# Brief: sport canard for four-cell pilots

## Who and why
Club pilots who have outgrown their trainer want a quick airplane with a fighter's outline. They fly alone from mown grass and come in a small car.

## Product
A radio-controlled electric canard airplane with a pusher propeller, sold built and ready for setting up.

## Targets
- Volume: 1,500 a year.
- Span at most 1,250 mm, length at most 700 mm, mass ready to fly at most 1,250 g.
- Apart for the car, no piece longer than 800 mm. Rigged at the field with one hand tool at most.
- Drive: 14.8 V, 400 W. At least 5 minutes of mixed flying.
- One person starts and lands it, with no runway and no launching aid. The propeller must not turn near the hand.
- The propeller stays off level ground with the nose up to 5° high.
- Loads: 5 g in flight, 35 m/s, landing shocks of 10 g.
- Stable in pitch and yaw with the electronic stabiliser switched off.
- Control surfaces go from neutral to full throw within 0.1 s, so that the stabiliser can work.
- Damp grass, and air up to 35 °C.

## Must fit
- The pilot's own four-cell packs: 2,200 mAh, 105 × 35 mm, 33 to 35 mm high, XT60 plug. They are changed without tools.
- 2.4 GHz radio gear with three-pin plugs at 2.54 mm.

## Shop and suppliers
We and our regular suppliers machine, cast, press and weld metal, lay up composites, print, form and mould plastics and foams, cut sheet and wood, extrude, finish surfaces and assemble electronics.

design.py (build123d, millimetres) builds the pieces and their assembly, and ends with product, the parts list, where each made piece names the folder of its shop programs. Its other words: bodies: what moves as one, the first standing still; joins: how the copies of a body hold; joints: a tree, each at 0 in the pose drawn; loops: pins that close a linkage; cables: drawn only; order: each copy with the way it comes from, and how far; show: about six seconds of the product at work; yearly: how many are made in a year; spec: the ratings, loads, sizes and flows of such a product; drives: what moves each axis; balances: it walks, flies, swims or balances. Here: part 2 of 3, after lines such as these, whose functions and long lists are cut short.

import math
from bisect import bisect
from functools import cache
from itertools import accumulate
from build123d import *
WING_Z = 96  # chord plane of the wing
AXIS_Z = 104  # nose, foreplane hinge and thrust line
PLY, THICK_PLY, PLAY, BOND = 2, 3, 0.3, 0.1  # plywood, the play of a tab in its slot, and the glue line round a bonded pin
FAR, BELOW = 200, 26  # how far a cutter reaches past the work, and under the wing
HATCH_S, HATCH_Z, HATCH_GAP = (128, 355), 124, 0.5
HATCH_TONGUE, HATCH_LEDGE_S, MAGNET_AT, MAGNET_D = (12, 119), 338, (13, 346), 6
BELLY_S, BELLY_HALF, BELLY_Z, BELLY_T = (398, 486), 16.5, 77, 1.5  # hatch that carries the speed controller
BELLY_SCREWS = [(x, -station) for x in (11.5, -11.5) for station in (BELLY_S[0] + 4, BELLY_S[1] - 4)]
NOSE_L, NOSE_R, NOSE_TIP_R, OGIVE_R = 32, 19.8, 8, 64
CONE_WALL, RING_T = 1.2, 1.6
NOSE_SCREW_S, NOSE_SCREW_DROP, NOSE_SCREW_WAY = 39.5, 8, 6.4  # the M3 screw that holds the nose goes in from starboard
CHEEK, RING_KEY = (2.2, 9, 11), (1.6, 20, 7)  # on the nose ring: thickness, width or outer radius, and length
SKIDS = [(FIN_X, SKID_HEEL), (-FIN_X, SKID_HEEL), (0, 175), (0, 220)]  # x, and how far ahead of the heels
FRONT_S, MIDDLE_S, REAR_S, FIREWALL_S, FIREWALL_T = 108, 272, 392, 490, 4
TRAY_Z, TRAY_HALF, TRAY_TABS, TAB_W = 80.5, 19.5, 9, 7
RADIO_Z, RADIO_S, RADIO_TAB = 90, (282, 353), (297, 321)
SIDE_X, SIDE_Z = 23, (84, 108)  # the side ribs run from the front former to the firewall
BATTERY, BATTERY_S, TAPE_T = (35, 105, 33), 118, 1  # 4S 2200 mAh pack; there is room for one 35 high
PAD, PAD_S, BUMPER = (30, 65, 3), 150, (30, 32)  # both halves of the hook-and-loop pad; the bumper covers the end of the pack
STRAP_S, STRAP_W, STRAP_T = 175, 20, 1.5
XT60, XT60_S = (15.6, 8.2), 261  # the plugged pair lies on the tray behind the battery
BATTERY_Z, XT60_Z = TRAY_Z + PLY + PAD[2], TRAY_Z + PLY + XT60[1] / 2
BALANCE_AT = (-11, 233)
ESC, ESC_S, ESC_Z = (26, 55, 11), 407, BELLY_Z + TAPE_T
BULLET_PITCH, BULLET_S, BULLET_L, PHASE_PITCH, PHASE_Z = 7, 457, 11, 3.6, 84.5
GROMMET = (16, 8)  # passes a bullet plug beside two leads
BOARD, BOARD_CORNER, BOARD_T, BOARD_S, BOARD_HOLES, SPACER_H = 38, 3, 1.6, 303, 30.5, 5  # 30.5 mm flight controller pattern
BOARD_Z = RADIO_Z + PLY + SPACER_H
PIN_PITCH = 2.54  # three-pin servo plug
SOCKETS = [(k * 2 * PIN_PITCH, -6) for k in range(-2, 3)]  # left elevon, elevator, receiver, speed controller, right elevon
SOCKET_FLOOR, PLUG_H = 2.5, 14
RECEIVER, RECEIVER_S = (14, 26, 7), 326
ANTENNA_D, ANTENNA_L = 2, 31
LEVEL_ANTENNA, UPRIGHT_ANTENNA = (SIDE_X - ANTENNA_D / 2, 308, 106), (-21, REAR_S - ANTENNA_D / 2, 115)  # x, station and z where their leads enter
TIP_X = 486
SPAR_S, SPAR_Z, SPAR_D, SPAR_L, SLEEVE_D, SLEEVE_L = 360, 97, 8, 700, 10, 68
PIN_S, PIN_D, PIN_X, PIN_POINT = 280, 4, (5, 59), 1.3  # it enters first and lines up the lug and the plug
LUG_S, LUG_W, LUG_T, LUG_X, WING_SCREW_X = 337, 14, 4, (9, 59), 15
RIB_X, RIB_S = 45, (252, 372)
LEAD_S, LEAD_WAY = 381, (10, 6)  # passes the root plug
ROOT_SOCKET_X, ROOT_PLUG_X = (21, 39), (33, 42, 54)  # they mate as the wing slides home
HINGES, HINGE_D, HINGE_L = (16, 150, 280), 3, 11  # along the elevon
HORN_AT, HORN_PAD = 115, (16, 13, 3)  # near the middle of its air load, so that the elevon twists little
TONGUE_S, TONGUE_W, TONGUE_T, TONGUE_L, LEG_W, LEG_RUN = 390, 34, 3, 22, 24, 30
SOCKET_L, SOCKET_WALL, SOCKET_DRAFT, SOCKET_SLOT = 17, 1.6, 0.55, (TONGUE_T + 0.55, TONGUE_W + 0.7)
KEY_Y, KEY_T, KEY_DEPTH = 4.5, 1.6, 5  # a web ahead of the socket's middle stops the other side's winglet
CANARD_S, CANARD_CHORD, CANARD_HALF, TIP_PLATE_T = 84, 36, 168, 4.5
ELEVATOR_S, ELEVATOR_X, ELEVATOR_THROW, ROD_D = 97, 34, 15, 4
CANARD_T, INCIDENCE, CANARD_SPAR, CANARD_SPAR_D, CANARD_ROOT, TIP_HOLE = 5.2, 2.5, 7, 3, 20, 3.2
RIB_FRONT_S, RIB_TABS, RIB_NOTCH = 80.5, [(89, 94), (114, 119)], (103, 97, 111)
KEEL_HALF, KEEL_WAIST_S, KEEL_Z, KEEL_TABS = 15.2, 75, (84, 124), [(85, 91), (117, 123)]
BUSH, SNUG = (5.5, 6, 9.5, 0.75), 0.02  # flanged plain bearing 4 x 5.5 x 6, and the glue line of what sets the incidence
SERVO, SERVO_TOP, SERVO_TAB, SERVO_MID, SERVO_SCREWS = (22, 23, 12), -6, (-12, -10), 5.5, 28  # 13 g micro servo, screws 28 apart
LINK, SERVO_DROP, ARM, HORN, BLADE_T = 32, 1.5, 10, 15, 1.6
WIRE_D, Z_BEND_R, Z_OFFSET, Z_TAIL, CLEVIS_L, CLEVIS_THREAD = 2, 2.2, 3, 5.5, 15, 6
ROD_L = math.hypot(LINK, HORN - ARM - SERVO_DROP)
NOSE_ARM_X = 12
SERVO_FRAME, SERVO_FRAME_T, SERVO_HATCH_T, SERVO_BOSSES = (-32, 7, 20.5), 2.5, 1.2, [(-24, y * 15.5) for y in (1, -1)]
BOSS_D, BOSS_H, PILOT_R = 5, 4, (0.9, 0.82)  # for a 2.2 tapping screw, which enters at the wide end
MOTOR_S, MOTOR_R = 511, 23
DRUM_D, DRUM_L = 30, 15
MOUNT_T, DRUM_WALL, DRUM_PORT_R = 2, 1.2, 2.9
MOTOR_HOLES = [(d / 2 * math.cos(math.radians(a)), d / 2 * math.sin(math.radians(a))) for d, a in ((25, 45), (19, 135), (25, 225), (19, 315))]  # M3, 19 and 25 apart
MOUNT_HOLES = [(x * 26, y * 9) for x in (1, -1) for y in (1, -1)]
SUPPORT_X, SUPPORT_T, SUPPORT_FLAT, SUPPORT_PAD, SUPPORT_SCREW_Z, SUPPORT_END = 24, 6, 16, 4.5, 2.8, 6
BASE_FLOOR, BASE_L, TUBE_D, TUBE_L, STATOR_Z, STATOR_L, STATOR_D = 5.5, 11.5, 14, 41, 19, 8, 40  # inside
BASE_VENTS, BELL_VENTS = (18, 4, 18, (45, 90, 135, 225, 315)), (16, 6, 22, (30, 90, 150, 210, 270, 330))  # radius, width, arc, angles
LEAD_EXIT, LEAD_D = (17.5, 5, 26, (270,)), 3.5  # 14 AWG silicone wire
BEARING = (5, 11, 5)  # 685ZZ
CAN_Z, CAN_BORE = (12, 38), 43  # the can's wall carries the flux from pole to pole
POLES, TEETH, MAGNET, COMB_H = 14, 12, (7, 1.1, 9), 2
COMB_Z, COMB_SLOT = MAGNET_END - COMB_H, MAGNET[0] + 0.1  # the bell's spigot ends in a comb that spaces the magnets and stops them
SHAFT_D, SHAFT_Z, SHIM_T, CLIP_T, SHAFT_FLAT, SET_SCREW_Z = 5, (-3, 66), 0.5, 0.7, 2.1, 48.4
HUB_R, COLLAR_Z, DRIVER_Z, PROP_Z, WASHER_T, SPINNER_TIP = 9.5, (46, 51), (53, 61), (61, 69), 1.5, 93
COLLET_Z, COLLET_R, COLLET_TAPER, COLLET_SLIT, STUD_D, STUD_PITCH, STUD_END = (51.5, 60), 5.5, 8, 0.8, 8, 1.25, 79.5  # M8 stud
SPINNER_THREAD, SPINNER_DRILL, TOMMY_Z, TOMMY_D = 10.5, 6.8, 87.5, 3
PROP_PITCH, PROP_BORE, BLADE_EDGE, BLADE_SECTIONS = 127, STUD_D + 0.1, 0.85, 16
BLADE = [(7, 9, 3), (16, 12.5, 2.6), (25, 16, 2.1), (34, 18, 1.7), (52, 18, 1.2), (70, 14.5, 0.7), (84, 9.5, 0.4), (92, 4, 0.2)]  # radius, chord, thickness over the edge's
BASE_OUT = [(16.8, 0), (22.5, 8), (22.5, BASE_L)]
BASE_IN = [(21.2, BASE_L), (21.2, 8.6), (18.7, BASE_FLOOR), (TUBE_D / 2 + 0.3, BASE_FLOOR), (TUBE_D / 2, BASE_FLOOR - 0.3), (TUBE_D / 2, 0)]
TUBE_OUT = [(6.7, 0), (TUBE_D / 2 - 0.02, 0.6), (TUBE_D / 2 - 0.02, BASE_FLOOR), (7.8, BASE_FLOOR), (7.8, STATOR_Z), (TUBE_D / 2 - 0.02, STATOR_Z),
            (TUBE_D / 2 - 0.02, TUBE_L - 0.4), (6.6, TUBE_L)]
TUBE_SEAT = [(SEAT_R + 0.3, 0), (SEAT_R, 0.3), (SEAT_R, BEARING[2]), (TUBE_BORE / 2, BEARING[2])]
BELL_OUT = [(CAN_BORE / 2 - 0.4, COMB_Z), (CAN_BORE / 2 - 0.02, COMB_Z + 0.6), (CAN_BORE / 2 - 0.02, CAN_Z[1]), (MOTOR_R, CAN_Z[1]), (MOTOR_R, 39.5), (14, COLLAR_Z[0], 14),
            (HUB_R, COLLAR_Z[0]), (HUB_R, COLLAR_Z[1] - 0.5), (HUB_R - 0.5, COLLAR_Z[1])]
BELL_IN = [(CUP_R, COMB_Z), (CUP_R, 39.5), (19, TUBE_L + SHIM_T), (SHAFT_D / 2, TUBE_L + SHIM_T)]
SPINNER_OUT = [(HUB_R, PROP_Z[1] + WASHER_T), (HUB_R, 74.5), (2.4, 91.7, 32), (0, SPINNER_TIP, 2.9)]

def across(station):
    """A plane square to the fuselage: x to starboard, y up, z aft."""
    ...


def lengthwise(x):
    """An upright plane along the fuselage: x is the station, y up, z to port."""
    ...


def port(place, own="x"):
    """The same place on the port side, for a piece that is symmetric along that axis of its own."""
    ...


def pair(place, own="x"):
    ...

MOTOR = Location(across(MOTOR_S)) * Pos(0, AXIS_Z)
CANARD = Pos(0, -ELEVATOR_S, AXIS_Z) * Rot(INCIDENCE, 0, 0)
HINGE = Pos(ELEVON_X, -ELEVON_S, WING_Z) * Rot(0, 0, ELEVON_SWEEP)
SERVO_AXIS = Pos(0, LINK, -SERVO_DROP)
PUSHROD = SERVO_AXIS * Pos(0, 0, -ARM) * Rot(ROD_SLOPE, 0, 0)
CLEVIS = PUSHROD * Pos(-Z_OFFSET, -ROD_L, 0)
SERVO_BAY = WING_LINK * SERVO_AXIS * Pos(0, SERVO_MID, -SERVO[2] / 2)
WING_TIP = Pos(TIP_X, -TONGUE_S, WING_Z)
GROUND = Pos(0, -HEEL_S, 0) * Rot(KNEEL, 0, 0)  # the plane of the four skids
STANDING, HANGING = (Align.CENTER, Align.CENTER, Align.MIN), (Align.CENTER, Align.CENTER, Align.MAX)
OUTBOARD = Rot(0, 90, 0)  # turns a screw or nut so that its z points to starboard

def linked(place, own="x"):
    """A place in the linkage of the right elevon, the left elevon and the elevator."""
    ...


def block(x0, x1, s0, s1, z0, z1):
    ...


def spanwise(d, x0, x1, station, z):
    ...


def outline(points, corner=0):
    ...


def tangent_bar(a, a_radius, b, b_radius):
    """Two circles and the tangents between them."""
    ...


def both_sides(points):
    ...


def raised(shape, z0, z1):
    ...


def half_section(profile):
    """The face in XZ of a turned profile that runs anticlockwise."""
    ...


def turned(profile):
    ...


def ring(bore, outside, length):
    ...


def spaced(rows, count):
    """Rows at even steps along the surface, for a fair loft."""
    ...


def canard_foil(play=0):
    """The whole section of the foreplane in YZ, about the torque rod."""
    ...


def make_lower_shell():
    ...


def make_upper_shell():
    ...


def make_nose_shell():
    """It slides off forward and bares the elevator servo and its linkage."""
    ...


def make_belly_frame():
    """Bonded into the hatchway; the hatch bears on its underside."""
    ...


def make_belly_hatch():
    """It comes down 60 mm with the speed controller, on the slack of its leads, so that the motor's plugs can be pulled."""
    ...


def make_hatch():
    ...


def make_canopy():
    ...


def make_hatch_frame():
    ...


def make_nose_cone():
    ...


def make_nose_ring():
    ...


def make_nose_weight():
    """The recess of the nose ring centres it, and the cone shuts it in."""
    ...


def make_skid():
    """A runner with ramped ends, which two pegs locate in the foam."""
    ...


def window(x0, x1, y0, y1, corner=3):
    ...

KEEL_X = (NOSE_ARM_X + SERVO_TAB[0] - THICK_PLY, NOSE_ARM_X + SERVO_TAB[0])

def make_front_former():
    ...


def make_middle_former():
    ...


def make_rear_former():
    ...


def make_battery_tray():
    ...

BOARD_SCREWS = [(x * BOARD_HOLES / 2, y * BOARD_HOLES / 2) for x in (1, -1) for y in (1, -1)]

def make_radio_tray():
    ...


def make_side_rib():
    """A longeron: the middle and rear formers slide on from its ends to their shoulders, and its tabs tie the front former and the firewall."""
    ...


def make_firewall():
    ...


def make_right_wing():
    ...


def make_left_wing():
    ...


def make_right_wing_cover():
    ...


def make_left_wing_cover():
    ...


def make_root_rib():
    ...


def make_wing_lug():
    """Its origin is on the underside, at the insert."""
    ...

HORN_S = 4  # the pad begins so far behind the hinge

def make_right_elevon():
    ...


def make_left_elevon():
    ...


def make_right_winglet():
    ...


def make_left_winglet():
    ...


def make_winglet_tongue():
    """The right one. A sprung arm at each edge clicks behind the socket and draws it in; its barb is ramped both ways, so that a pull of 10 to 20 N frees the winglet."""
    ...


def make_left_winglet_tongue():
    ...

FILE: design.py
def make_tip_socket():
    """A flat sleeve along z, with its mouth on z = 0."""
    with BuildPart() as part:
        with BuildSketch():
            RectangleRounded(TONGUE_T + 0.4 + 2 * SOCKET_WALL, TONGUE_W + 0.6 + 2 * SOCKET_WALL, 1.5)
        extrude(amount=SOCKET_L, taper=SOCKET_DRAFT)
        with BuildSketch():
            RectangleRounded(*SOCKET_SLOT, 0.5)
        extrude(amount=SOCKET_L, taper=SOCKET_DRAFT, mode=Mode.SUBTRACT)
        chamfer(part.faces().sort_by(Axis.Z)[0].inner_wires()[0].edges(), 0.3)
        with BuildSketch(Plane.XY.offset(SOCKET_L)):
            with Locations((0, KEY_Y)):
                Rectangle(SOCKET_SLOT[0] + 1, KEY_T)
        extrude(amount=KEY_DEPTH - SOCKET_L, taper=SOCKET_DRAFT)
    return part.part


# ---------------------------------------------------------------- foreplane

def make_foreplane():
    """One half of the fixed part: an extruded profile, bored for its spar and coved for the torque rod. The cove sits on the end of the bush, which sets its incidence."""
    with BuildPart() as part:
        with BuildSketch(Plane.YZ):
            add(Plane.YZ.to_local_coords(canard_foil()))
            add(window(2, FAR, -FAR, FAR, 0), mode=Mode.INTERSECT)
            Circle(BUSH[0] / 2 + SNUG, mode=Mode.SUBTRACT)
            with Locations((CANARD_SPAR, 0)):
                Circle(CANARD_SPAR_D / 2 + SNUG, mode=Mode.SUBTRACT)
        extrude(amount=CANARD_HALF - CANARD_ROOT)
    return part.part


ELEVATOR_L = CANARD_HALF - 0.9 - ELEVATOR_X
ELEVATOR_PIN_X, ELEVATOR_PIN_L = ELEVATOR_X + ELEVATOR_L / 2, 16


def make_elevator():
    """A hollow profile whose nose is bonded along the torque rod; a pin through the rod reaches to the back of its hollow and sets its angle."""
    with BuildPart() as part:
        with BuildSketch(Plane.YZ):
            add(Plane.YZ.to_local_coords(canard_foil()))
            add(window(-FAR, -1.3, -FAR, FAR, 0), mode=Mode.INTERSECT)
            Circle(ROD_D / 2 + 0.03, mode=Mode.SUBTRACT)
            add(outline([(-3.2, -1.65), (-3.2, 1.65), (-15, 0.7), (-15, -0.7)], 0.5), mode=Mode.SUBTRACT)
        extrude(amount=ELEVATOR_L)
        with Locations((ELEVATOR_L / 2, -ROD_D / 2, 0)):
            Cylinder(LEVER_PIN_D / 2, ROD_D, rotation=(90, 0, 0), mode=Mode.SUBTRACT)
    return part.part


ROD_HALF, LEVER_X = CANARD_HALF + TIP_HOLE - 0.5, NOSE_ARM_X - Z_OFFSET
LEVER_PIN_D, LEVER_HUB = 1.5, (8, 6)


def make_torque_rod():
    with BuildPart() as part:
        Cylinder(ROD_D / 2, 2 * ROD_HALF, rotation=(0, 90, 0))
        with Locations((LEVER_X, 0, 0)):
            Cylinder(LEVER_PIN_D / 2, ROD_D, rotation=(90, 0, 0), mode=Mode.SUBTRACT)
        with Locations((ELEVATOR_PIN_X, 0, 0), (-ELEVATOR_PIN_X, 0, 0)):
            Cylinder(LEVER_PIN_D / 2, ROD_D + 1, rotation=(90 + INCIDENCE, 0, 0), mode=Mode.SUBTRACT)
    return part.part


def make_tip_plate():
    """z points outboard, y forward; the origin is on the torque rod."""
    nose = ELEVATOR_S - CANARD_S
    with BuildPart() as part:
        with BuildSketch():
            add(tangent_bar((0, nose - 4), 4.8, (0, nose - CANARD_CHORD + 6), 6))
        extrude(amount=TIP_PLATE_T + 1, taper=3)
        with BuildSketch(Plane.YZ):  # the outer face is crowned
            with BuildLine():
                crown = ThreePointArc((nose + 2, TIP_PLATE_T - 1.5), (-3, TIP_PLATE_T), (nose - CANARD_CHORD - 1, TIP_PLATE_T - 2))
                Polyline(crown @ 1, ((crown @ 1).X, 0), ((crown @ 0).X, 0), crown @ 0)
            make_face()
        extrude(amount=10, both=True, mode=Mode.INTERSECT)
        Cylinder(ROD_D / 2 + 0.1, TIP_HOLE, align=STANDING, mode=Mode.SUBTRACT)
        with Locations((0, CANARD_SPAR)):
            Cylinder(CANARD_SPAR_D / 2 + BOND, TIP_HOLE - 0.7, align=STANDING, mode=Mode.SUBTRACT)
    return part.part


CANARD_SPAR_AT = (ELEVATOR_S - CANARD_SPAR * math.cos(math.radians(INCIDENCE)), AXIS_Z + CANARD_SPAR * math.sin(math.radians(INCIDENCE)))


def make_foreplane_rib():
    """It is tabbed into the front former; the notch between its tabs passes the servo's lead."""
    low, high, (notch, *mouth) = RIB_TABS[0][0], RIB_TABS[1][1], RIB_NOTCH
    with BuildPart() as part:
        with BuildSketch():
            add(outline([(RIB_FRONT_S, low + 7), (RIB_FRONT_S + 7, low), (FRONT_S, low), (FRONT_S, high), (RIB_FRONT_S + 7, high), (RIB_FRONT_S, high - 7)]))
            add(window(notch, FAR, *mouth), mode=Mode.SUBTRACT)
            for tab in RIB_TABS:
                add(window(FRONT_S, FRONT_S + PLY, *tab, 0))
            with Locations((ELEVATOR_S, AXIS_Z)):
                Circle(BUSH[0] / 2 + SNUG, mode=Mode.SUBTRACT)
            with Locations(CANARD_SPAR_AT):
                Circle(CANARD_SPAR_D / 2 + SNUG, mode=Mode.SUBTRACT)
        extrude(amount=THICK_PLY)
    return part.part


def make_keel():
    """It carries the elevator servo, and the nose, whose ring slides onto its tip and is screwed to its side."""
    tip, low, high = NOSE_L + RING_T, AXIS_Z - KEEL_HALF, AXIS_Z + KEEL_HALF
    with BuildPart() as part:
        with BuildSketch():
            add(outline([(tip, low + 1.5), (tip + 2.5, low), (KEEL_WAIST_S, low), (FRONT_S, KEEL_Z[0]), (FRONT_S, KEEL_Z[1]), (KEEL_WAIST_S, high), (tip + 2.5, high), (tip, high - 1.5)]))
            for tab in KEEL_TABS:
                add(window(FRONT_S, FRONT_S + PLY, *tab, 0))
            with Locations((ELEVATOR_S - LINK - SERVO_MID, AXIS_Z - SERVO_DROP)):
                Rectangle(SERVO[1] + PLAY, SERVO[2] + PLAY, mode=Mode.SUBTRACT)
                with GridLocations(SERVO_SCREWS, 0, 2, 1):
                    Circle(1.2, mode=Mode.SUBTRACT)
            with Locations((NOSE_SCREW_S, AXIS_Z - NOSE_SCREW_DROP)):
                Circle(2 + BOND, mode=Mode.SUBTRACT)
            with Locations((ELEVATOR_S, AXIS_Z)):
                Circle(ROD_D / 2 + 0.5, mode=Mode.SUBTRACT)
            with Locations(CANARD_SPAR_AT):
                Circle(CANARD_SPAR_D / 2 + BOND, mode=Mode.SUBTRACT)
        extrude(amount=THICK_PLY)
    return part.part


# ---------------------------------------------------------------- linkage

CLEVIS_PIN_D = 1.5


def lever_moulding():
    """z lies along the torque rod, and the blade hangs toward +x."""
    with BuildPart() as part:
        with BuildSketch():
            add(tangent_bar((0, 0), LEVER_HUB[0] / 2 - 0.2, (HORN, 0), 2.4))
        extrude(amount=BLADE_T / 2, both=True)
        with BuildSketch():
            Circle(LEVER_HUB[0] / 2)
        extrude(amount=LEVER_HUB[1] / 2, both=True, taper=1)
        Cylinder(ROD_D / 2 + 0.08, LEVER_HUB[1], mode=Mode.SUBTRACT)
        with Locations((HORN, 0)):
            Cylinder(CLEVIS_PIN_D / 2 + 0.1, BLADE_T, mode=Mode.SUBTRACT)
    return part.part


def make_lever():
    with BuildPart() as part:
        add(lever_moulding())
        Cylinder(LEVER_PIN_D / 2, LEVER_HUB[0] + 1, rotation=(90, 0, 0), mode=Mode.SUBTRACT)
    return part.part


def make_horn():
    """z lies along the hinge, y forward, and the blade hangs toward +x."""
    wide, long, thick = HORN_PAD
    with BuildPart() as part:
        with BuildSketch():
            add(outline([(1, -HORN_S - 1), (1, -HORN_S - long + 1), (thick + 1, -HORN_S - long + 1), (HORN + 1.6, -1.8), (HORN - 1.4, 1.9), (thick + 1, -HORN_S - 1)]))
            with Locations((HORN, 0)):
                Circle(2.5)
                Circle(CLEVIS_PIN_D / 2 + 0.1, mode=Mode.SUBTRACT)
        extrude(amount=BLADE_T / 2, both=True)
        with BuildSketch():
            add(window(0.4, 0.4 + thick, -HORN_S - long, -HORN_S, 0.5))
        extrude(amount=wide / 2, both=True, taper=0.6)
    return part.part


PUSHROD_END, PUSHROD_THREAD = ROD_L - CLEVIS_L + CLEVIS_THREAD, 10


def make_pushrod():
    """Its origin is in the hole of the servo arm; it runs aft from the Z-bend to an M2 thread."""
    with BuildPart() as part:
        with BuildLine() as path:
            FilletPolyline((Z_OFFSET, Z_TAIL), (Z_OFFSET, 0), (-Z_OFFSET, 0), (-Z_OFFSET, -PUSHROD_END), radius=Z_BEND_R)
        with BuildSketch(Plane((Z_OFFSET, Z_TAIL, 0), z_dir=(0, -1, 0))):
            Circle(WIRE_D / 2)
        sweep(path=path.line)
    return part.part


def make_servo_frame():
    """Bonded into the wing; its origin is on its underside, in the plane of the arm, at the middle of the servo."""
    x0, x1, half = SERVO_FRAME
    side = [(-29, 12.2), (-19.5, 12.2), (-19.5, 17.5), (-7, 17.5), (-7, 13.5), (4, 13.5)]
    with BuildPart() as part:
        with BuildSketch():
            add(window(x0, x1, -half, half))
            add(outline([*side, *((x, -y) for x, y in reversed(side))], 0.8), mode=Mode.SUBTRACT)
        extrude(amount=SERVO_FRAME_T)
        with BuildSketch(Plane.XY.offset(SERVO_FRAME_T)):
            with Locations(*SERVO_BOSSES):
                Circle(BOSS_D / 2)
        extrude(amount=BOSS_H, taper=1)
        with Locations(*SERVO_BOSSES):
            Cone(*PILOT_R, SERVO_FRAME_T + BOSS_H, align=STANDING, mode=Mode.SUBTRACT)
    return part.part


LUG_THICK = 2
SERVO_LUG_HOLES = [(SERVO_TAB[0] - LUG_THICK / 2, y * SERVO_SCREWS / 2, SERVO[2] / 2) for y in (1, -1)]


def servo_hatch_moulding():
    """It carries the servo on two lugs; its origin is that of the frame."""
    x0, _, half = SERVO_FRAME
    with BuildPart() as part:
        with BuildSketch():
            add(window(x0, SERVO_TOP + 1.5, -half, half))
            with Locations(*SERVO_BOSSES):
                Circle(1.2, mode=Mode.SUBTRACT)
        extrude(amount=-SERVO_HATCH_T)
        with BuildSketch():
            with Locations(*((SERVO_TAB[0] - LUG_THICK / 2, y * (SERVO_SCREWS / 2 + 0.4)) for y in (1, -1))):
                Rectangle(LUG_THICK + 0.08, 5.4)
        extrude(amount=SERVO[2] / 2 + 3, taper=0.55)
    return part.part


def make_servo_hatch():
    with BuildPart() as part:
        add(servo_hatch_moulding())
        with Locations(*SERVO_LUG_HOLES):
            Cylinder(1.1, 2 * LUG_THICK, rotation=(0, 90, 0), mode=Mode.SUBTRACT)
    return part.part


# ---------------------------------------------------------------- motor mount, motor and propeller

def make_cross_mount():
    with BuildPart() as part:
        with BuildSketch():
            x, y = MOUNT_HOLES[0]
            add(outline(both_sides([(12.5, -14), (17, -6), (x - 3, -y - 4.2), (x + 4.2, -y - 4.2), (x + 4.2, y + 4.2), (x - 3, y + 4.2), (17, 6), (12.5, 14)]), 2))
            Circle(5.5, mode=Mode.SUBTRACT)
            with Locations(*MOTOR_HOLES, *MOUNT_HOLES, (SUPPORT_X, 0), (-SUPPORT_X, 0)):
                Circle(1.7, mode=Mode.SUBTRACT)
        extrude(amount=MOUNT_T)
    return part.part


def make_motor_drum():
    """A length of extruded tube with four screw ports."""
    with BuildPart() as part:
        with BuildSketch() as section:
            Circle(DRUM_D / 2)
            Circle(DRUM_D / 2 - DRUM_WALL, mode=Mode.SUBTRACT)
            for x, y in MOTOR_HOLES:
                r = math.hypot(x, y)
                with Locations(Rot(0, 0, math.degrees(math.atan2(y, x)))):
                    with Locations((r, 0)):
                        Circle(DRUM_PORT_R)
                        Rectangle(DRUM_D / 2 - r, 1.4, align=(Align.MIN, Align.CENTER))
            Circle(DRUM_D / 2, mode=Mode.INTERSECT)
            fillet([v for v in section.face().inner_wires()[0].vertices() if Vector(v).length > DRUM_D / 2 - 3.5], 0.4)
            with Locations(*MOTOR_HOLES):
                Circle(1.6, mode=Mode.SUBTRACT)
        extrude(amount=DRUM_L)
    return part.part


SUPPORT_THREAD, SUPPORT_HOLE_D = 7, 2.9


def make_motor_support():
    """A curved stay, drawn flat: x is out from the thrust line, y aft from the face of the motor base."""
    inner, outer, pad = SUPPORT_X - 3.5, SUPPORT_X + 3.5, SUPPORT_FLAT + SUPPORT_PAD
    with BuildPart() as part:
        with BuildSketch():
            with BuildLine():
                Polyline((inner, -8), (inner, -DRUM_L), (outer, -DRUM_L), (outer, -10))
                RadiusArc((outer, -10), (pad, 0.2), -13)
                Polyline((pad, 0.2), (pad, SUPPORT_END - 0.2), (SUPPORT_FLAT, SUPPORT_END - 0.2), (SUPPORT_FLAT, -1))
                RadiusArc((SUPPORT_FLAT, -1), (inner, -8), 9)
            make_face()
        extrude(amount=SUPPORT_T / 2, both=True)
        with Locations(Plane((SUPPORT_X, -DRUM_L, 0), z_dir=(0, 1, 0))):  # M3
            Cylinder(1.5, SUPPORT_THREAD, align=STANDING, mode=Mode.SUBTRACT)
            Cylinder(1.25, SUPPORT_THREAD + 1, align=STANDING, mode=Mode.SUBTRACT)
        with Locations((pad, SUPPORT_SCREW_Z, 0)):
            Cylinder(SUPPORT_HOLE_D / 2, 2 * SUPPORT_PAD + 1, rotation=(0, 90, 0), mode=Mode.SUBTRACT)
    return part.part


def vents(radius, width, arc, angles):
    with BuildSketch() as sketch:
        for angle in angles:
            SlotArc(Edge.make_circle(radius, start_angle=angle - arc / 2, end_angle=angle + arc / 2), width)
    return sketch.sketch


SUPPORT_TAP, SUPPORT_SEAT = 5, (5.2, 2)  # depth of its thread; half width and corner of its seat


def make_motor_base():
    with BuildPart() as part:
        revolve(half_section([*BASE_OUT, *BASE_IN]), Axis.Z)
        for openings in (BASE_VENTS, LEAD_EXIT):
            extrude(vents(*openings), amount=BASE_L, dir=(0, 0, 1), mode=Mode.SUBTRACT)
        with Locations(*MOTOR_HOLES):
            Cylinder(1.5, BASE_FLOOR, align=STANDING, mode=Mode.SUBTRACT)  # M3
        for angle in (0, 180):  # seats of the supports, with their M2.5 holes
            side = Rot(0, 0, angle) * Pos(SUPPORT_FLAT, 0)
            extrude(side * window(0, 10, -SUPPORT_SEAT[0], *SUPPORT_SEAT), amount=SUPPORT_END, dir=(0, 0, 1), mode=Mode.SUBTRACT)
            with Locations(side * Pos(0, 0, SUPPORT_SCREW_Z) * OUTBOARD):
                Cylinder(1.25, SUPPORT_TAP, align=HANGING, mode=Mode.SUBTRACT)
                Cylinder(1.025, SUPPORT_TAP + 1.5, align=HANGING, mode=Mode.SUBTRACT)
    return part.part


def make_bearing_tube():
    with BuildPart() as part:
        revolve(half_section([*TUBE_OUT, *((r, TUBE_L - z) for r, z in TUBE_SEAT), *reversed(TUBE_SEAT)]), Axis.Z)
    return part.part


CAN_IN = [(CAN_BORE / 2 + 0.25, CAN_Z[1]), (CAN_BORE / 2, CAN_Z[1] - 0.4), (CAN_BORE / 2, CAN_Z[0])]


def make_rotor_can():
    with BuildPart() as part:
        revolve(half_section([(MOTOR_R, CAN_Z[0]), (MOTOR_R, CAN_Z[1]), *CAN_IN]), Axis.Z)
    return part.part


def make_bell():
    with BuildPart() as part:
        revolve(half_section([*BELL_OUT, (SHAFT_D / 2, COLLAR_Z[1]), *reversed(BELL_IN)]), Axis.Z)
        extrude(vents(*BELL_VENTS), amount=COLLAR_Z[1], dir=(0, 0, 1), mode=Mode.SUBTRACT)
        with BuildSketch(Plane.XY.offset(COMB_Z)):
            with PolarLocations(CAN_BORE / 2, POLES):
                Rectangle(5, COMB_SLOT)
        extrude(amount=COMB_H, mode=Mode.SUBTRACT)
        with Locations(Pos(0, 0, SET_SCREW_Z) * OUTBOARD):
            Cylinder(1.5, HUB_R, align=STANDING, mode=Mode.SUBTRACT)  # M3 set screw
    return part.part


CLIP_GROOVE = (-SHIM_T - CLIP_T - 0.05, -SHIM_T)  # DIN 6799 size 4
FLAT_W = 4


def make_motor_shaft():
    r, (z0, z1), (g0, g1) = SHAFT_D / 2, SHAFT_Z, CLIP_GROOVE
    with BuildPart() as part:
        revolve(half_section([(0, z0), (r - 0.3, z0), (r, z0 + 0.3), (r, g0), (2, g0), (2, g1), (r, g1), (r, z1 - 0.3), (r - 0.3, z1), (0, z1)]), Axis.Z)
        with Locations((SHAFT_FLAT, 0, SET_SCREW_Z)):
            Box(1, SHAFT_D, FLAT_W, align=(Align.MIN, Align.CENTER, Align.CENTER), mode=Mode.SUBTRACT)
    return part.part


def taper(z):
    """Radius of the collet's cone."""
    return COLLET_R - (z - COLLET_Z[0]) * math.tan(math.radians(COLLET_TAPER))


COLLET_OUT = [(COLLET_R, COLLET_Z[0]), (taper(COLLET_Z[1]), COLLET_Z[1]), (STUD_D / 2, COLLET_Z[1] + 0.5), (STUD_D / 2, STUD_END - 0.9), (STUD_D / 2 - 0.9, STUD_END)]
COLLET_BORE, COLLET_SLIT_END, STUD_THREAD = SHAFT_Z[1] + 0.2, SHAFT_Z[1], 11
COLLET_DRILL, COLLET_POINT = SHAFT_D - 0.15, COLLET_BORE + 1.4


def make_collet():
    """Bore and slit run 6 mm past the cone, so that the drive washer bears only on the free jaws; they grip 14.5 mm of shaft."""
    with BuildPart() as part:
        bore = [(0, COLLET_POINT), (COLLET_DRILL / 2, COLLET_POINT - 0.9), (COLLET_DRILL / 2, COLLET_BORE), (SHAFT_D / 2, COLLET_BORE), (SHAFT_D / 2, COLLET_Z[0])]
        revolve(half_section([*COLLET_OUT, (0, STUD_END), *bore]), Axis.Z)
        Box(3 * COLLET_R, COLLET_SLIT, COLLET_SLIT_END, align=STANDING, mode=Mode.SUBTRACT)
    return part.part


DRIVER_OUT = [(HUB_R - 0.8, DRIVER_Z[0]), (HUB_R, DRIVER_Z[0] + 0.8), (HUB_R, DRIVER_Z[1] - 2), (HUB_R - 1.5, DRIVER_Z[1])]
DRIVER_IN = [(taper(z), z) for z in DRIVER_Z]


def make_drive_washer():
    with BuildPart() as part:
        revolve(half_section([*DRIVER_OUT, *reversed(DRIVER_IN)]), Axis.Z)
    return part.part


def blade_chord(r, chord):
    """Leading and trailing edge of the blade at that radius: y and z from the middle of the hub."""
    angle = min(math.atan2(PROP_PITCH, math.tau * r), math.radians(26 + r / 2))
    return [(share * chord * math.cos(angle), 0.5 - share * chord * math.sin(angle)) for share in (0.5, -0.5)]


def make_propeller():
    """7.25 x 5 inch pusher; its origin is the middle of the hub."""
    sections = []
    for r, chord, thick in spaced(BLADE, BLADE_SECTIONS):
        (y0, z0), (y1, z1) = blade_chord(r, chord)
        shear, shares = chord / (y0 - y1), [(k / 8) ** 1.5 for k in range(9)]
        back, face = ([Vector(r, y0 + (y1 - y0) * u, z0 + (z1 - z0) * u + shear * side * (BLADE_EDGE / 2 + 2.6 * thick * share * math.sqrt(u) * (1 - u))) for u in shares]
                      for side, share in ((-1, 0.9), (1, 0.1)))
        sections.append(Wire([Edge.make_spline(back, parameters=list(range(9))), Edge.make_line(back[-1], face[-1]),
                              Edge.make_spline(face[::-1], parameters=list(range(9))), Edge.make_line(face[0], back[0])]))
    half = (PROP_Z[1] - PROP_Z[0]) / 2
    with BuildPart() as part:
        with BuildSketch():
            Circle(HUB_R)
        extrude(amount=half, both=True, taper=1.5)
        with PolarLocations(0, 2):
            add(Solid.make_loft(sections))
        Cylinder(PROP_BORE / 2, 2 * half, mode=Mode.SUBTRACT)
        with Locations((0, 0, -half)):  # the hub is cored from its front
            with PolarLocations(6.7, 8):
                Cone(1.3, 1.15, 2 * half - 2, align=STANDING, mode=Mode.SUBTRACT)
    return part.part


def make_prop_washer():
    with BuildPart() as part:
        with BuildSketch():
            Circle(HUB_R)
            Circle(STUD_D / 2 + 0.1, mode=Mode.SUBTRACT)
        extrude(amount=WASHER_T)
    return part.part

def make_spinner():
    base = SPINNER_OUT[0][1]
    with BuildPart() as part:
        revolve(half_section([(0, base), *SPINNER_OUT]), Axis.Z)
        with Locations((0, 0, base)):  # M8
            Cylinder(STUD_D / 2, SPINNER_THREAD, align=STANDING, mode=Mode.SUBTRACT)
            Cylinder(SPINNER_DRILL / 2, SPINNER_THREAD + 2, align=STANDING, mode=Mode.SUBTRACT)
        with Locations((0, 0, TOMMY_Z)):  # for the tightening bar
            Cylinder(TOMMY_D / 2, 2 * HUB_R, rotation=(0, 90, 0), mode=Mode.SUBTRACT)
    return part.part


def make_flight_controller():
    with BuildPart() as part:
        with BuildSketch():
            RectangleRounded(BOARD, BOARD, BOARD_CORNER)
            with Locations(*BOARD_SCREWS):
                Circle(1.6, mode=Mode.SUBTRACT)
            with Locations(*SOCKETS):
                with GridLocations(0, PIN_PITCH, 1, 3):
                    Circle(0.5, mode=Mode.SUBTRACT)
        extrude(amount=BOARD_T)
    return part.part


# ---------------------------------------------------------------- bought pieces

def screw(d, length, head_d, head_h, key, domed=False):
    """The origin is under the head, and the shank points to -z."""
    top = [(head_d / 2, head_h / 4), (head_d / 4, head_h, head_d / 2)] if domed else [(head_d / 2, head_h - 0.3), (head_d / 2 - 0.3, head_h)]
    with BuildPart() as part:
        revolve(half_section([(0, -length), (0.38 * d, -length), (d / 2, 0.12 * d - length), (d / 2, 0), (head_d / 2, 0), *top, (0, head_h)]), Axis.Z)
        with BuildSketch(Plane.XY.offset(head_h)):
            RegularPolygon(key / 2, 6, major_radius=False)
        extrude(amount=-0.55 * head_h, mode=Mode.SUBTRACT)
    return part.part


def tapping_screw(d=2.2, length=6.5):
    with BuildPart() as part:
        revolve(half_section([(0, -length), (0.2, -length), (d / 2, 0.8 * d - length), (d / 2, 0), (2.1, 0), (2.1, 1.05), (1.4, 1.8), (0, 1.8)]), Axis.Z)
        with BuildSketch(Plane.XY.offset(1.8)):
            Rectangle(2.2, 0.5)
            Rectangle(0.5, 2.2)
        extrude(amount=-1, mode=Mode.SUBTRACT)
    return part.part


def set_screw(d=3, length=6):
    with BuildPart() as part:
        revolve(half_section([(0, -length), (0.38 * d, -length), (d / 2, 0.12 * d - length), (d / 2, 0), (0, 0)]), Axis.Z)
        with BuildSketch():
            RegularPolygon(d / 4, 6, major_radius=False)
        extrude(amount=-2, mode=Mode.SUBTRACT)
    return part.part


def nut(d, flats, height):
    with BuildPart() as part:
        with BuildSketch():
            RegularPolygon(flats / 2, 6, major_radius=False)
            Circle(d / 2, mode=Mode.SUBTRACT)
        extrude(amount=height)
    return part.part


def lock_nut():
    """M3, with a nylon insert."""
    with BuildPart() as part:
        add(nut(3, 5.5, 2.4))
        add(turned([(1.5, 2.4), (2.6, 2.4), (2.6, 3.6), (2.2, 4), (1.5, 4)]))
    return part.part


def standoff():
    """M3, tapped above and with a stud below."""
    with BuildPart() as part:
        with BuildSketch():
            RegularPolygon(4.7 / 2, 6, major_radius=False)
        extrude(amount=SPACER_H)
        Cylinder(1.5, 6, align=HANGING)
        with Locations((0, 0, SPACER_H)):
            Cylinder(1.5, SPACER_H - 1, align=HANGING, mode=Mode.SUBTRACT)
    return part.part


def rod(d, length, point=0.15):
    return turned([(0, 0), (d / 2 - point, 0), (d / 2, 2 * point), (d / 2, length - 0.15), (d / 2 - 0.15, length), (0, length)])


def flanged(bore, outside, length, flange, thick):
    """A bush whose flange lies under z = 0."""
    return turned([(bore / 2, -thick), (flange / 2, -thick), (flange / 2, 0), (outside / 2, 0), (outside / 2, length - thick), (bore / 2, length - thick)])


def insert():
    return turned([(1.5, -LUG_T), (2, -LUG_T), (2, 0), (1.5, 0)])


def spring_pin(d, length):
    """Slotted, as it sits in its hole; free, it is 0.2 larger."""
    with BuildPart() as part:
        add(ring(d - 0.6, d + 0.04, length))
        Box(d, 0.2, length, align=(Align.MIN, Align.CENTER, Align.MIN), mode=Mode.SUBTRACT)
    return part.part


def circlip():
    with BuildPart() as part:
        with BuildSketch():
            Circle(4.5)
            Circle(2, mode=Mode.SUBTRACT)
            add(outline([(0, -1.7), (5, -2.2), (5, 2.2), (0, 1.7)]), mode=Mode.SUBTRACT)
        extrude(amount=CLIP_T)
    return part.part


def stator_core():
    with BuildPart() as part:
        with BuildSketch():
            Circle(STATOR_D / 2)
            Circle(STATOR_D / 2 - 1.4, mode=Mode.SUBTRACT)
            with PolarLocations(STATOR_D / 2, TEETH, start_angle=180 / TEETH):
                Rectangle(4, 2, mode=Mode.SUBTRACT)
            with PolarLocations(14, TEETH):
                Rectangle(10, 2.6)
            Circle(9.5)
            Circle(TUBE_D / 2, mode=Mode.SUBTRACT)
        extrude(amount=STATOR_L)
    return part.part


def stator_winding():
    """A coil on each tooth, and the ring of wires that links them."""
    with BuildPart() as coil:
        for r, wide in ((10.2, 5), (18, 8.8)):
            with BuildSketch(Plane.YZ.offset(r)):
                with Locations((0, STATOR_L / 2)):
                    RectangleRounded(wide, STATOR_L + 0.6 * wide + 1, 0.35 * wide)
        loft()
        Box(STATOR_D, 2.6, STATOR_L, align=STANDING, mode=Mode.SUBTRACT)
    with BuildPart() as part:
        with PolarLocations(0, TEETH):
            add(coil.part)
        add(Pos(0, 0, -3.6) * ring(30, 37, 2))
    return part.part


def rotor_magnet():
    """An arc segment that lies in the can, on +x."""
    wide, thick, long = MAGNET
    with BuildPart() as part:
        with BuildSketch():
            Circle(CAN_BORE / 2 - 0.02)
            Circle(CAN_BORE / 2 - thick, mode=Mode.SUBTRACT)
            Rectangle(CAN_BORE, wide, align=(Align.MIN, Align.CENTER), mode=Mode.INTERSECT)
        extrude(amount=long / 2, both=True)
    return part.part


def spline_section():
    return outline([((2.4 - 0.3 * (k % 2)) * math.cos(math.tau * k / 40), (2.4 - 0.3 * (k % 2)) * math.sin(math.tau * k / 40)) for k in range(40)])


def servo_case():
    """Its origin is on the output axis, in the plane of the arm."""
    high, long, wide = SERVO
    with BuildPart() as part:
        with Locations((SERVO_TOP - high / 2, SERVO_MID, 0)):
            Box(high, long, wide)
        fillet(part.edges().filter_by(Axis.X), 1)
        with BuildSketch(Plane.YZ.offset(SERVO_TAB[0])):
            with Locations((SERVO_MID, 0)):
                RectangleRounded(SERVO_SCREWS + 4, wide, 1.5)
                with GridLocations(SERVO_SCREWS, 0, 2, 1):
                    Circle(1.1, mode=Mode.SUBTRACT)
        extrude(amount=SERVO_TAB[1] - SERVO_TAB[0])
        with BuildSketch(Plane.YZ.offset(SERVO_TOP)):  # the gear housing
            Circle(wide / 2 - 0.3)
            with Locations((6, 0)):
                Circle(2.8)
        extrude(amount=3)
        add(spanwise(5.05, -9, 0, 0, 0), mode=Mode.SUBTRACT)
    return part.part


def servo_output():
    with BuildPart() as part:
        add(spanwise(5, -8.95, -3, 0, 0))
        extrude(Plane.YZ.offset(-3) * spline_section(), amount=3, dir=(1, 0, 0))
        add(spanwise(2, -5.5, 0, 0, 0), mode=Mode.SUBTRACT)
    return part.part


ARM_FACE = 1.2


def servo_arm():
    with BuildPart() as part:
        with BuildSketch(Plane.YZ):
            add(tangent_bar((0, 0), 2.8, (0, -ARM), 2.3))
            with Locations((0, -ARM)):
                Circle(WIRE_D / 2 + 0.05, mode=Mode.SUBTRACT)
        extrude(amount=BLADE_T / 2, both=True)
        add(spanwise(7, -2.6, ARM_FACE, 0, 0))
        extrude(Plane.YZ.offset(-3) * spline_section(), amount=3, dir=(1, 0, 0), mode=Mode.SUBTRACT)
        add(spanwise(2.2, -3, 3, 0, 0), mode=Mode.SUBTRACT)
    return part.part


def clevis():
    """Its origin is the pin; the barrel points forward."""
    with BuildPart() as part:
        with BuildSketch(Plane.YZ):
            with Locations((4, 0)):
                SlotOverall(12, 4)
        extrude(amount=2.5, both=True)
        add(block(-BLADE_T / 2 - 0.1, BLADE_T / 2 + 0.1, -6.5, 5, -5, 5), mode=Mode.SUBTRACT)
        with Locations(Plane((0, CLEVIS_L, 0), z_dir=(0, 1, 0))):
            Cylinder(1.95, 7, align=HANGING)
            Cylinder(1, CLEVIS_THREAD + 1, align=HANGING, mode=Mode.SUBTRACT)
        add(Pos(-2.5, 0, 0) * OUTBOARD * grooved_pin(0), mode=Mode.SUBTRACT)
    return part.part


def grooved_pin(lead_in=0.2):
    """A ridge in one cheek of the clevis snaps into its groove."""
    r = CLEVIS_PIN_D / 2
    return turned([(0, 0), (r - lead_in, 0), (r, 0.3), (r, 0.6), (r - 0.3, 0.6), (r - 0.3, 1.2), (r, 1.2), (r, 5), (0, 5)])


def hinge_half(way):
    """Half of a pinned hinge point, along y: the fork with its pin (1), or the tongue (-1)."""
    with BuildPart() as part:
        Sphere(HINGE_D / 2 - 0.02, rotation=(0, 90, 0))
        with Locations(Plane.XZ if way < 0 else Plane.XZ.reverse()):
            Cylinder(HINGE_D / 2, HINGE_L - 0.2, align=STANDING)
        if way > 0:
            add(block(-0.6, 0.6, -2, 2, -2, 2), mode=Mode.SUBTRACT)
            add(spanwise(1, -0.8, 0.8, 0, 0))
        else:
            add([block(x, x + 2, -2, 2.2, -2, 2) for x in (0.55, -2.55)], mode=Mode.SUBTRACT)
            add(spanwise(1.06, -1, 1, 0, 0), mode=Mode.SUBTRACT)
    return part.part


def pack(width, length, height, corner):
    """A sleeved unit that stands on z = 0 and runs aft from y = 0."""
    with BuildPart() as part:
        with BuildSketch(Plane.XZ):
            RectangleRounded(width, height, corner, align=(Align.CENTER, Align.MIN))
        extrude(amount=length)
    return part.part


def speed_controller():
    width, length, height = ESC
    with BuildPart() as part:
        add(pack(width, length, height, 1.5))
        add([block(x - 1, x + 1, 6, length - 11, height - 2.5, height) for x in range(-8, 9, 4)], mode=Mode.SUBTRACT)  # its heat sink
        with Locations((0, ESC_S - BULLET_S, height)):
            with GridLocations(BULLET_PITCH, 0, 3, 1):
                Cylinder(1.75, 7.5, align=HANGING, mode=Mode.SUBTRACT)
    return part.part


def bullet():
    return turned([(0, -7), (1.4, -7), (1.75, -6.4), (1.75, 0), (2.5, 0), (2.5, BULLET_L - 2), (1.6, BULLET_L), (0, BULLET_L)])


def strap():
    width, height = BATTERY[0], BATTERY[2] + PAD[2] + PLY
    with BuildPart() as part:
        with BuildSketch(Plane.XZ):
            with Locations((0, height / 2)):
                RectangleRounded(width + 2 * STRAP_T, height + 2 * STRAP_T, STRAP_T + 0.3)
                Rectangle(width, height, mode=Mode.SUBTRACT)
        extrude(amount=STRAP_W / 2, both=True)
    return part.part


def xt60_section(inset):
    w, h = XT60[0] / 2 - inset, XT60[1] / 2 - inset
    return outline([(-w, -h), (w - 2, -h), (w, 2 - h), (w, h - 2), (w - 2, h), (-w, h)])


def power_socket():
    """XT60 male, on the speed controller's own leads; z runs aft."""
    with BuildPart() as part:
        add(raised(xt60_section(0), -9, 7))
        add(raised(xt60_section(0.9), -9, -1.5), mode=Mode.SUBTRACT)
        with Locations((0, 0, -1.5)):
            with GridLocations(7.2, 0, 2, 1):
                Cylinder(1.75, 6.5, align=HANGING)
    return part.part


def battery_plug():
    """XT60 female, drawn plugged into the socket."""
    with BuildPart() as part:
        add(raised(xt60_section(0), -17, -9))
        add(raised(xt60_section(0.9), -9, -1.7))
        with GridLocations(7.2, 0, 2, 1):
            Cylinder(1.75, 8.5, align=HANGING, mode=Mode.SUBTRACT)
    return part.part


def plug_section():
    return outline([(-1.3, -3.9), (1.3, -3.9), (1.3, 3.2), (0.6, 3.9), (-1.3, 3.9)])  # one corner is its key


def servo_socket():
    with BuildPart() as part:
        Box(4.4, 9.6, 8, align=STANDING)
        add(raised(plug_section(), SOCKET_FLOOR, 8), mode=Mode.SUBTRACT)
        with GridLocations(0, PIN_PITCH, 1, 3):
            with Locations((0, 0, 2.3)):
                Box(0.64, 0.64, 10.6)
    return part.part


def servo_plug():
    with BuildPart() as part:
        add(raised(plug_section(), 0, PLUG_H))
        with GridLocations(0, PIN_PITCH, 1, 3):
            Box(0.6, 0.6, 6, align=STANDING, mode=Mode.SUBTRACT)  # its sprung contacts grip the 0.64 pins
    return part.part


def root_section():
    with BuildSketch() as sketch:
        RectangleRounded(LEAD_WAY[1] - 2 * BOND, LEAD_WAY[0] - 2 * BOND, 1.5)
    return sketch.sketch


def root_socket():
    """z runs outboard from the middle of the fuselage; its flange bears on the side rib, and its mouth is a funnel."""
    (back, mouth), floor = ROOT_SOCKET_X, ROOT_PLUG_X[0] - 0.5
    with BuildPart() as part:
        add(raised(root_section(), back, mouth))
        with Locations((0, 0, SIDE_X + PLY)):
            Box(LEAD_WAY[1] + 2, LEAD_WAY[0] + 2, 1.2, align=STANDING)
        add(raised(root_nose(), floor, mouth), mode=Mode.SUBTRACT)
        chamfer(part.faces().sort_by(Axis.Z)[-1].inner_wires()[0].edges(), 0.7)
        with Locations((0, 0, floor)):
            with GridLocations(0, PIN_PITCH, 1, 3):
                Box(0.64, 0.64, 5, align=STANDING)
    return part.part


def root_nose():
    return outline([(-1.3, -3.2), (-0.6, -3.9), (0.6, -3.9), (1.3, -3.2), (1.3, 3.9), (-1.3, 3.9)])  # two corners are its key


def root_plug():
    """It ends the elevon servo's lead."""
    tip, shoulder, back = ROOT_PLUG_X
    with BuildPart() as part:
        add(raised(root_nose(), tip, shoulder))
        chamfer(part.faces().sort_by(Axis.Z)[0].edges(), 0.4)
        add(raised(root_section(), shoulder, back))
        with Locations((0, 0, tip)):
            with GridLocations(0, PIN_PITCH, 1, 3):
                Box(0.6, 0.6, 6, align=STANDING, mode=Mode.SUBTRACT)  # its sprung contacts grip the 0.64 pins
    return part.part


def lead_sleeve():
    radius, width, *place = LEAD_EXIT
    with BuildPart() as part:
        with BuildSketch():
            add(vents(*LEAD_EXIT))
            add(vents(radius, width - 1.2, *place), mode=Mode.SUBTRACT)
        extrude(amount=7, dir=(0, 0, 1))
    return part.part


def grommet():
    with BuildPart() as part:
        for z0, z1, grow in ((-1, 0, 2), (0, FIREWALL_T, 0), (FIREWALL_T, FIREWALL_T + 1, 2)):
            with BuildSketch(Plane.XY.offset(z0)):
                SlotOverall(GROMMET[0] + grow, GROMMET[1] + grow)
                SlotOverall(GROMMET[0] - 2.4, GROMMET[1] - 2.4, mode=Mode.SUBTRACT)
            extrude(amount=z1 - z0)
    return part.part


if __name__ == "__main__":
    nose = Location(Plane((0, -NOSE_L, AXIS_Z), x_dir=(1, 0, 0), z_dir=(0, 1, 0)))
    board, firewall = Pos(0, -BOARD_S, BOARD_Z), Location(across(FIREWALL_S))
    mount, power = MOTOR * Pos(0, 0, -DRUM_L - MOUNT_T), Location(across(XT60_S)) * Pos(0, XT60_Z)
    nose_screw, wing_root = Pos(0, -NOSE_SCREW_S, AXIS_Z - NOSE_SCREW_DROP) * OUTBOARD, Pos(0, -LEAD_S, WING_Z) * OUTBOARD
    wing_screw = Pos(WING_SCREW_X, -LUG_S, WING_Z - LUG_T)
    over, inboard = Rot(180, 0, 0), Rot(0, -90, 0)
    tabs = [SERVO_MID + y * SERVO_SCREWS / 2 for y in (1, -1)]
    nut_seats = [SERVO_TAB[0] - thick for thick in (LUG_THICK, LUG_THICK, THICK_PLY)]
    side_rib, root_rib, lug, skid, tip_socket, horn = make_side_rib(), make_root_rib(), make_wing_lug(), make_skid(), make_tip_socket(), make_horn()
    servo_frame, servo_hatch, pushrod, support = make_servo_frame(), make_servo_hatch(), make_pushrod(), make_motor_support()
    foreplane, elevator, foreplane_rib, tip_plate = make_foreplane(), make_elevator(), make_foreplane_rib(), make_tip_plate()
    m2x5, m2x8 = (screw(2, length, 3.8, 2, 1.5) for length in (5, 8))
    m3x5, m3x6, m3x8, m3x22 = (screw(3, length, 5.5, 3, 2.5) for length in (5, 6, 8, 22))
    button, tapping, m2_nut, m3_nut, m3_washer = screw(2.5, 8, 4.7, 1.5, 1.5, domed=True), tapping_screw(), nut(2, 4, 1.6), lock_nut(), ring(3.2, 7, 0.5)
    magnet, pole, blind_nut, bush, shim = rod(MAGNET_D, PLY), rotor_magnet(), flanged(3, 4, FIREWALL_T + 0.6, 9, 0.8), flanged(ROD_D + 0.05, *BUSH), ring(5.05, 6.8, SHIM_T)
    outer_ring, inner_ring = ring(6.96, BEARING[1], BEARING[2]), ring(BEARING[0], 6.9, BEARING[2])
    case, output, arm, fork, clevis_pin, hinge_fork, hinge_tongue = servo_case(), servo_output(), servo_arm(), clevis(), grooved_pin(), hinge_half(1), hinge_half(-1)
    wing_pin, wing_insert, spacer, socket, plug, phase_plug = rod(PIN_D, PIN_X[1] - PIN_X[0], PIN_POINT), insert(), standoff(), servo_socket(), servo_plug(), bullet()
    hinge_places = [HINGE * Pos(x, 0, 0) for x in HINGES] + [port(HINGE * Pos(x, 0, 0)) for x in HINGES]
    antenna, spar_half = rod(ANTENNA_D, ANTENNA_L), CANARD_HALF + TIP_HOLE - 1
    elevator_pin, wing_socket, wing_plug = spring_pin(LEVER_PIN_D, ELEVATOR_PIN_L), root_socket(), root_plug()

    assembly = Compound(children=[
        make_lower_shell(),  # Lower shell-1
        make_upper_shell(),  # Upper shell-1
        make_hatch(),  # Hatch-1
        make_canopy(),  # Canopy-1
        Pos(0, 0, HATCH_Z - PLY) * make_hatch_frame(),  # Hatch frame-1
        *[Pos(x * MAGNET_AT[0], -MAGNET_AT[1], HATCH_Z - k * PLY) * magnet for k in (1, 2) for x in (1, -1)],  # Hatch magnet
        make_nose_shell(),  # Nose shell-1
        nose * make_nose_cone(),  # Nose cone-1
        nose * make_nose_ring(),  # Nose ring-1
        nose * make_nose_weight(),  # Nose weight-1
        nose_screw * Pos(0, 0, KEEL_X[0]) * flanged(3, 4, THICK_PLY + 0.6, 9, 0.8),  # Keel nut-1
        nose_screw * Pos(0, 0, CHEEK[0]) * m3x6,  # Nose screw-1
        Pos(0, 0, BELLY_Z) * make_belly_frame(),  # Belly frame-1
        Pos(0, 0, BELLY_Z) * make_belly_hatch(),  # Belly hatch-1
        *[Pos(x, y, BELLY_Z - BELLY_T) * over * tapping for x, y in BELLY_SCREWS],  # Belly hatch screw
        *[GROUND * Pos(x, y) * skid for x, y in SKIDS],  # Skid
        Location(across(FRONT_S)) * make_front_former(),  # Front former-1
        Location(across(MIDDLE_S)) * make_middle_former(),  # Middle former-1
        Location(across(REAR_S)) * make_rear_former(),  # Rear former-1
        Pos(0, 0, TRAY_Z) * make_battery_tray(),  # Battery tray-1
        Pos(0, 0, RADIO_Z) * make_radio_tray(),  # Radio tray-1
        *[Location(lengthwise(x)) * side_rib for x in (SIDE_X + PLY, -SIDE_X)],  # Side rib
        firewall * make_firewall(),  # Firewall-1
        *[firewall * Pos(x, AXIS_Z + y) * blind_nut for x, y in MOUNT_HOLES],  # Blind nut
        firewall * Pos(0, PHASE_Z) * grommet(),  # Grommet-1
        Pos(-SLEEVE_L / 2, -SPAR_S, SPAR_Z) * OUTBOARD * ring(SPAR_D + 0.1, SLEEVE_D, SLEEVE_L),  # Spar sleeve-1
        Pos(-SPAR_L / 2, -SPAR_S, SPAR_Z) * OUTBOARD * ring(SPAR_D - 2, SPAR_D, SPAR_L),  # Main spar-1

        make_right_wing(),  # Right wing-1
        make_left_wing(),  # Left wing-1
        make_right_wing_cover(),  # Right wing cover-1
        make_left_wing_cover(),  # Left wing cover-1
        *[Location(lengthwise(x)) * root_rib for x in (RIB_X + PLY, -RIB_X)],  # Root rib
        *[place * wing_pin for place in pair(Pos(PIN_X[0], -PIN_S, WING_Z) * OUTBOARD)],  # Wing pin
        *[place * lug for place in pair(wing_screw, "y")],  # Wing lug
        *[place * wing_insert for place in pair(wing_screw * over)],  # Wing insert
        *[place * m3_washer for place in pair(wing_screw * Pos(0, 0, -PLY) * over)],  # Wing washer
        *[place * m3x6 for place in pair(wing_screw * Pos(0, 0, -PLY - 0.5) * over)],  # Wing screw
        *[place * wing_socket for place in pair(wing_root)],  # Root socket
        *[place * wing_plug for place in pair(wing_root)],  # Root plug
        *[place * tip_socket for place in pair(WING_TIP * Pos(0, 0, -TONGUE_T / 2) * inboard)],  # Tip socket
        make_right_winglet(),  # Right winglet-1
        make_left_winglet(),  # Left winglet-1
        WING_TIP * make_winglet_tongue(),  # Winglet tongue-1
        Pos(-TIP_X, -TONGUE_S, WING_Z) * make_left_winglet_tongue(),  # Left winglet tongue-1
        make_right_elevon(),  # Right elevon-1
        make_left_elevon(),  # Left elevon-1
        *[place * hinge_fork for place in hinge_places],  # Hinge fork
        *[place * hinge_tongue for place in hinge_places],  # Hinge tongue
        *[place * horn for place in pair(HINGE * Pos(HORN_AT, 0, 0) * OUTBOARD, "z")],  # Horn
        *[place * servo_frame for place in pair(SERVO_BAY, "y")],  # Servo frame
        *[place * servo_hatch for place in pair(SERVO_BAY, "y")],  # Servo hatch
        *[place * tapping for x, y in SERVO_BOSSES for place in pair(SERVO_BAY * Pos(x, y, -SERVO_HATCH_T) * over)],  # Servo hatch screw

        *[place * case for place in linked(SERVO_AXIS, "z")],  # Servo case
        *[place * output for place in linked(SERVO_AXIS, "y")],  # Servo output
        *[place * arm for place in linked(SERVO_AXIS, "y")],  # Servo arm
        *[place * m2x5 for place in linked(SERVO_AXIS * Pos(ARM_FACE, 0, 0) * OUTBOARD)],  # Arm screw
        *[place * m2x8 for y in tabs for place in linked(SERVO_AXIS * Pos(SERVO_TAB[1], y, 0) * OUTBOARD)],  # Servo screw
        *[linked(SERVO_AXIS * Pos(x, y, 0) * inboard)[k] * m2_nut for y in tabs for k, x in enumerate(nut_seats)],  # Servo nut
        *[place * pushrod for place in linked(PUSHROD, "z")],  # Pushrod
        *[place * fork for place in linked(CLEVIS, "z")],  # Clevis
        *[place * m2_nut for place in linked(CLEVIS * Pos(0, CLEVIS_L, 0) * Rot(-90, 0, 0))],  # Clevis nut
        *[place * clevis_pin for place in linked(CLEVIS * Pos(-2.5, 0, 0) * OUTBOARD)],  # Clevis pin

        Location(lengthwise(KEEL_X[1])) * make_keel(),  # Keel-1
        CANARD * Pos(-spar_half, CANARD_SPAR, 0) * OUTBOARD * rod(CANARD_SPAR_D, 2 * spar_half),  # Foreplane spar-1
        *[Location(lengthwise(x)) * foreplane_rib for x in (CANARD_ROOT, THICK_PLY - CANARD_ROOT)],  # Foreplane rib
        *[place * bush for place in pair(CANARD * Pos(CANARD_ROOT - THICK_PLY, 0, 0) * OUTBOARD)],  # Bush
        *[CANARD * Pos(x, 0, 0) * foreplane for x in (CANARD_ROOT, -CANARD_HALF)],  # Foreplane
        *[place * tip_plate for place in pair(CANARD * Pos(CANARD_HALF, 0, 0) * OUTBOARD)],  # Tip plate
        Pos(0, -ELEVATOR_S, AXIS_Z) * make_torque_rod(),  # Torque rod-1
        *[CANARD * Pos(x, 0, 0) * elevator for x in (ELEVATOR_X, -ELEVATOR_X - ELEVATOR_L)],  # Elevator
        *[CANARD * Pos(x, ROD_D / 2, 0) * Rot(90, 0, 0) * elevator_pin for x in (ELEVATOR_PIN_X, -ELEVATOR_PIN_X)],  # Elevator pin
        Pos(LEVER_X, -ELEVATOR_S, AXIS_Z) * OUTBOARD * make_lever(),  # Lever-1
        Location(across(ELEVATOR_S - LEVER_HUB[0] / 2)) * Pos(LEVER_X, AXIS_Z) * spring_pin(LEVER_PIN_D, LEVER_HUB[0]),  # Lever pin-1

        mount * make_cross_mount(),  # Cross mount-1
        *[mount * Pos(x, y, MOUNT_T) * m3x8 for x, y in MOUNT_HOLES],  # Mount screw
        MOTOR * Pos(0, 0, -DRUM_L) * make_motor_drum(),  # Motor drum-1
        *[mount * Pos(x, y) * over * m3x22 for x, y in MOTOR_HOLES],  # Motor screw
        *[MOTOR * Rot(0, 0, a) * Rot(90, 0, 0) * support for a in (0, 180)],  # Motor support
        *[mount * Pos(x, 0) * over * m3x8 for x in (SUPPORT_X, -SUPPORT_X)],  # Support screw
        *[MOTOR * Rot(0, 0, a) * Pos(SUPPORT_FLAT + SUPPORT_PAD, 0, SUPPORT_SCREW_Z) * OUTBOARD * button for a in (0, 180)],  # Support side screw
        MOTOR * make_motor_base(),  # Motor base-1
        MOTOR * Pos(0, 0, 0.5) * lead_sleeve(),  # Lead sleeve-1
        MOTOR * make_bearing_tube(),  # Bearing tube-1
        MOTOR * Pos(0, 0, STATOR_Z) * stator_core(),  # Stator core-1
        MOTOR * Pos(0, 0, STATOR_Z) * stator_winding(),  # Stator winding-1
        *[MOTOR * Pos(0, 0, z) * outer_ring for z in (0, TUBE_L - BEARING[2])],  # Bearing outer ring
        *[MOTOR * Pos(0, 0, z) * inner_ring for z in (0, TUBE_L - BEARING[2])],  # Bearing inner ring
        MOTOR * make_motor_shaft(),  # Motor shaft-1
        *[MOTOR * Pos(0, 0, z) * shim for z in (-SHIM_T, TUBE_L)],  # Shim
        MOTOR * Pos(0, 0, -SHIM_T - CLIP_T) * circlip(),  # Circlip-1
        MOTOR * make_bell(),  # Bell-1
        MOTOR * Pos(SHAFT_FLAT + 6, 0, SET_SCREW_Z) * OUTBOARD * set_screw(),  # Set screw-1
        MOTOR * make_rotor_can(),  # Rotor can-1
        *[MOTOR * Rot(0, 0, 360 * k / POLES) * Pos(0, 0, STATOR_Z + STATOR_L / 2) * pole for k in range(POLES)],  # Rotor magnet
        MOTOR * make_collet(),  # Collet-1
        MOTOR * make_drive_washer(),  # Drive washer-1
        MOTOR * Pos(0, 0, sum(PROP_Z) / 2) * make_propeller(),  # Propeller-1
        MOTOR * Pos(0, 0, PROP_Z[1]) * make_prop_washer(),  # Prop washer-1
        MOTOR * make_spinner(),  # Spinner-1

        Pos(0, -BATTERY_S, BATTERY_Z) * pack(*BATTERY, 2),  # Battery-1
        Pos(0, -PAD_S, TRAY_Z + PLY) * pack(*PAD, 0.2),  # Battery pad-1
        Pos(0, -STRAP_S, TRAY_Z) * strap(),  # Battery strap-1
        Pos(0, -FRONT_S - PLY, BATTERY_Z + 0.5) * pack(BUMPER[0], BATTERY_S - FRONT_S - PLY, BUMPER[1], 0.5),  # Battery bumper-1
        power * power_socket(),  # Power socket-1
        power * battery_plug(),  # Battery plug-1
        Pos(BALANCE_AT[0], -BALANCE_AT[1], TRAY_Z + PLY) * pack(14.8, 7.7, 4.2, 0.4),  # Balance plug-1
        Pos(0, -ESC_S - 5, BELLY_Z) * pack(ESC[0] - 4, ESC[1] - 10, TAPE_T, 0.2),  # Controller tape-1
        Pos(0, -ESC_S, ESC_Z) * speed_controller(),  # Speed controller-1
        *[Pos(k * BULLET_PITCH, -BULLET_S, ESC_Z + ESC[2]) * phase_plug for k in (-1, 0, 1)],  # Bullet plug
        board * make_flight_controller(),  # Flight controller-1
        *[board * Pos(x, y, -SPACER_H) * spacer for x, y in BOARD_SCREWS],  # Board spacer
        *[board * Pos(x, y, BOARD_T) * m3x5 for x, y in BOARD_SCREWS],  # Board screw
        *[board * Pos(x, y, -SPACER_H - PLY) * over * m3_nut for x, y in BOARD_SCREWS],  # Board nut
        *[board * Pos(x, y, BOARD_T) * socket for x, y in SOCKETS],  # Servo socket
        *[board * Pos(x, y, BOARD_T + SOCKET_FLOOR) * plug for x, y in SOCKETS],  # Servo plug
        Pos(0, -RECEIVER_S - 2, RADIO_Z + PLY) * pack(RECEIVER[0] - 2, RECEIVER[1] - 4, TAPE_T, 0.2),  # Receiver tape-1
        Pos(0, -RECEIVER_S, RADIO_Z + PLY + TAPE_T) * pack(*RECEIVER, 1),  # Receiver-1
        *[Location(Plane((x, -station, z), z_dir=along)) * antenna for (x, station, z), along in ((LEVEL_ANTENNA, (0, 1, 0)), (UPRIGHT_ANTENNA, (0, 0, -1)))],  # Antenna
    ])
